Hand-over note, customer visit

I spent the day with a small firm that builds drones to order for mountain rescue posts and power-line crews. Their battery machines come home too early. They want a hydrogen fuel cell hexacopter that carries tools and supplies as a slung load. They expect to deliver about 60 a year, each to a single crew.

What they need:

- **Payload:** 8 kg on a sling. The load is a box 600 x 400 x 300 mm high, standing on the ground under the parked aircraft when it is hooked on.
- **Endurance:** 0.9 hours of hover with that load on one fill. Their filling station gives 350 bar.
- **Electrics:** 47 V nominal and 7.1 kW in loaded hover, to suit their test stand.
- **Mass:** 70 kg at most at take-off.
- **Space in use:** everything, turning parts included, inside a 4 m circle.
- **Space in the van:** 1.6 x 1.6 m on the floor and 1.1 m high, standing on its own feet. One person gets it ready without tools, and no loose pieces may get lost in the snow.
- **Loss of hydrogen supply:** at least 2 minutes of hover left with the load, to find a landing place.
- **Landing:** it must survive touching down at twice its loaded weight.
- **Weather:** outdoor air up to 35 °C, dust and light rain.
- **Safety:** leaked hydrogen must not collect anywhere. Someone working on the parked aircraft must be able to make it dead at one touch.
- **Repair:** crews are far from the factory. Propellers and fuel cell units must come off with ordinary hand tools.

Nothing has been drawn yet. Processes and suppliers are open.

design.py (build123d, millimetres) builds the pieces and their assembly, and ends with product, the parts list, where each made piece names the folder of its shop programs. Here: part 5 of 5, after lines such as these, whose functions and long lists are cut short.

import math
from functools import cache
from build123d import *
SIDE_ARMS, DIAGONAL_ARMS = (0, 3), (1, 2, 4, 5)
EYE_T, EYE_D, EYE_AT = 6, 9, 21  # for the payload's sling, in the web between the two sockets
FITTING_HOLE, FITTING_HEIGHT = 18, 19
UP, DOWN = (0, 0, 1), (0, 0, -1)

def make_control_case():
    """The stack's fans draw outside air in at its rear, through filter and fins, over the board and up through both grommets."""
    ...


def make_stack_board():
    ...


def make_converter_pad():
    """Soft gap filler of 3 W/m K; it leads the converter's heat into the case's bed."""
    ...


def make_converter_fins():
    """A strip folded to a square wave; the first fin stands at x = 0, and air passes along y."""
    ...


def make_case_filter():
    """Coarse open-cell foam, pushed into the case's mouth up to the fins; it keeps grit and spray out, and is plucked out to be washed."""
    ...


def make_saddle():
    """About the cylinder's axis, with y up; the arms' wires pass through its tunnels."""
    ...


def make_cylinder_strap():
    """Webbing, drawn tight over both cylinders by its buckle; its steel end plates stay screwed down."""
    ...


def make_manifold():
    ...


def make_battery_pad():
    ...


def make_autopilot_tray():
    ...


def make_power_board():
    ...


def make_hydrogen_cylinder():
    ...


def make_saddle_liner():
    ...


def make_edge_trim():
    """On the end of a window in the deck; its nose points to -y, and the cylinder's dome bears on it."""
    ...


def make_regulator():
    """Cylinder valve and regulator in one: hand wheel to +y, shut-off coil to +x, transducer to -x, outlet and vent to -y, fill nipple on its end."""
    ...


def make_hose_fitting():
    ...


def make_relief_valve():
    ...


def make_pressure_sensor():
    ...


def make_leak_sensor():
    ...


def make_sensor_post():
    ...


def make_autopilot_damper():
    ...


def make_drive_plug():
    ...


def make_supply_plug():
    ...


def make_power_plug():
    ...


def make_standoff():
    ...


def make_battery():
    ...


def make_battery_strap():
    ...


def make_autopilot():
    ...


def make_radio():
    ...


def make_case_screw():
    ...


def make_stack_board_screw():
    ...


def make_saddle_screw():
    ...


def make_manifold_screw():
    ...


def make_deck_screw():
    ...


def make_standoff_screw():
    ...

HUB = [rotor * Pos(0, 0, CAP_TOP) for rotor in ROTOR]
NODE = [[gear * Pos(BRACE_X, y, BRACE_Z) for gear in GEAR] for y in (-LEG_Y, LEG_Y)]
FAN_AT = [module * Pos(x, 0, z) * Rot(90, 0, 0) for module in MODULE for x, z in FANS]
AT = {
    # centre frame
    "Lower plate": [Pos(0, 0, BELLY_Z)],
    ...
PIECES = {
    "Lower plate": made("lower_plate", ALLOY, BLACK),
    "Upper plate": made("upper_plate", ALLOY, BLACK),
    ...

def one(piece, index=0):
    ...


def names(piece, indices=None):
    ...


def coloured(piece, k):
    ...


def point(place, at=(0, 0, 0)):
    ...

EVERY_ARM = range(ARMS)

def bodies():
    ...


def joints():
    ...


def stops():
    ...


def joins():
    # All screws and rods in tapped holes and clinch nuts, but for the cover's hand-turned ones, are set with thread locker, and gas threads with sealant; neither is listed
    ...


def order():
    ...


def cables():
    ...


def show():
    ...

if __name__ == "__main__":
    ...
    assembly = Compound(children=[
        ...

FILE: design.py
        *[place * make_power_plug() for place in AT["Power plug"]],  # Power plug
        *[place * make_control_case() for place in AT["Control case"]],  # Control case
        *[place * make_case_screw() for place in AT["Case screw"]],  # Case screw
        *[place * make_converter_pad() for place in AT["Converter pad"]],  # Converter pad
        *[place * make_converter_fins() for place in AT["Converter fins"]],  # Converter fins
        *[place * make_case_filter() for place in AT["Case filter"]],  # Case filter
        *[place * make_stack_board() for place in AT["Stack board"]],  # Stack board
        *[place * make_stack_board_screw() for place in AT["Stack board screw"]],  # Stack board screw
        *[place * make_saddle() for place in AT["Saddle"]],  # Saddle
        *[place * make_saddle_liner() for place in AT["Saddle liner"]],  # Saddle liner
        *[place * make_saddle_screw() for place in AT["Saddle screw"]],  # Saddle screw
        *[place * make_edge_trim() for place in AT["Edge trim"]],  # Edge trim
        *[place * make_hydrogen_cylinder() for place in AT["Hydrogen cylinder"]],  # Hydrogen cylinder
        *[place * make_regulator() for place in AT["Regulator"]],  # Regulator
        *[place * make_cylinder_strap() for place in AT["Cylinder strap"]],  # Cylinder strap
        *[place * make_manifold() for place in AT["Manifold"]],  # Manifold
        *[place * make_manifold_screw() for place in AT["Manifold screw"]],  # Manifold screw
        *[place * make_hose_fitting() for place in AT["Hose fitting"]],  # Hose fitting
        *[place * make_relief_valve() for place in AT["Relief valve"]],  # Relief valve
        *[place * make_pressure_sensor() for place in AT["Pressure sensor"]],  # Pressure sensor
        *[place * make_sensor_post() for place in AT["Sensor post"]],  # Sensor post
        *[place * make_leak_sensor() for place in AT["Leak sensor"]],  # Leak sensor
        *[place * make_deck_screw() for place in AT["Deck screw"]],  # Deck screw
        *[place * make_battery_pad() for place in AT["Battery pad"]],  # Battery pad
        *[place * make_battery() for place in AT["Battery"]],  # Battery
        *[place * make_battery_strap() for place in AT["Battery strap"]],  # Battery strap
        *[place * make_autopilot_damper() for place in AT["Autopilot damper"]],  # Autopilot damper
        *[place * make_autopilot_tray() for place in AT["Autopilot tray"]],  # Autopilot tray
        *[place * make_autopilot() for place in AT["Autopilot"]],  # Autopilot
        *[place * make_radio() for place in AT["Radio"]],  # Radio
        *[place * make_standoff() for place in AT["Standoff"]],  # Standoff
        *[place * make_standoff_screw() for place in AT["Standoff screw"]],  # Standoff screw
        *[place * make_power_board() for place in AT["Power board"]],  # Power board
        *[place * make_drive_plug() for place in AT["Drive plug"]],  # Drive plug
        *[place * make_supply_plug() for place in AT["Supply plug"]],  # Supply plug
    ])

    product = {
        "name": "Hydrogen fuel cell hexacopter",
        "yearly": 60,
        "pieces": PIECES,
        "bodies": bodies(),
        "joins": joins(),
        "joints": joints(),
        "stops": stops(),
        "drives": [{"joint": f"rotor {k + 1}", "by": [one("Stator", k), one("Magnet ring", k)], "rated": 6, "peak": 12, "speed": 15600} for k in EVERY_ARM]
        + [{"joint": f"fan {k + 1}", "by": [one("Fan frame", k), one("Fan rotor", k)], "rated": 0.025, "peak": 0.04, "speed": 54000} for k in range(len(FAN_AT))],
        # the payload hangs on a four-legged sling, hooked in the brace clamps' eyes
        "tools": [{"on": one("Right brace clamp"), "at": point(NODE[0][0], (-EYE_AT, EYE_AT, 0)), "payload_kg": 8}],
        "balances": True,
        "carries": [{"on": names("Right brace clamp") + names("Left brace clamp"), "newtons": 80}],
        # Rails: the bus, 47 V and 150 A in hover, 44 V and 340 A at full throttle, 50.4 V at most. Two 12S packs (80 A each) stand on it, each through a 125 A fuse and a shunt.
        #   Each stack (68 V at rest) feeds it through the step-down converter on its stack board (90 A and 49.2 V at most), a 125 A fuse and an ideal diode.
        #   The stacks carry the hover and recharge the packs, at 15 A each at most; the packs give the peaks and take the rotors' braking.
        #   12 V 0.5 A from the power board for the radio, and 5 V 0.5 A from either of two converters for the flight controller, each with its own fuse;
        #   12 V and 3.3 V from a converter on each speed board and each stack board.
        # Motors, 33 A in hover, 57 A at full throttle, held to 75 A by the speed board's shunts: six MOSFETs; 80 A fuse, XT90 plug, two 10 AWG wires, three 12 AWG phase wires.
        #   Back EMF gives the angle, and the bridge brakes: no encoder, no holding brake. A thermistor on the bridge cuts the current back.
        # Throttle (CAN at 250 kbit/s, and PWM) and the stop line: the grey lead from the power board. Lamps: 12 V from the speed board, white lead.
        # Fans, 0.6 A each at bus voltage, inlet and purge valves, 12 V 0.25 A each, and the stack's thermistor: the stack board, one thin lead each; its grey loom brings bus, CAN and stop.
        #   No plug fits another kind's socket: JST GH 2-way for the fans, Pico-Clasp 2-way for the valves, JST GH 3-way for the thermistor.
        #   That board reads its stack's volts and amps, times the purge by them, and takes the load off a stack that is starved or hot.
        # Cylinder valves, 0.06 A each at bus voltage: a blue lead each to the power board; open only while the flight controller holds the gas line high.
        # Stop button, for work on the ground: yellow lead to the power board; it grounds the stop line, which cuts every gate driver's supply and shuts all gas valves.
        #   Each branch has its own diode, so that no broken lead or lost supply stops all rotors in flight. With the rotors turning, the pilot stops them by radio.
        # Cylinder pressures (the fuel gauge), manifold pressure and leak sensor, 5 V: a white lead each to the flight controller; on a leak it shuts the cylinders and lands on the packs.
        # Flight controller: grey harness to the power board, with bus volts and both packs' amps. Radio: a lead to the flight controller. Aerials: a coaxial lead each.
        "cables": cables(),
        "spec": {"grams": 47000,
                 "volts": 47, "watts": 7100, "run_hours": 0.9,
                 "flows": [{"of": "hydrogen", "bar": 0.5, "bore": 4, "in": point(AT["Hose fitting"][0], (0, 0, FITTING_HEIGHT - 1)),
                            "out": point(AT["Hose fitting"][3], (0, 0, FITTING_HEIGHT - 1))}],
                 "loads": [{"on": coloured("propeller hub", k), "newtons": 190, "way": list(UP), "at": point(HUB[k])} for k in SIDE_ARMS]},
        "order": order(),
        "show": show(),
    }
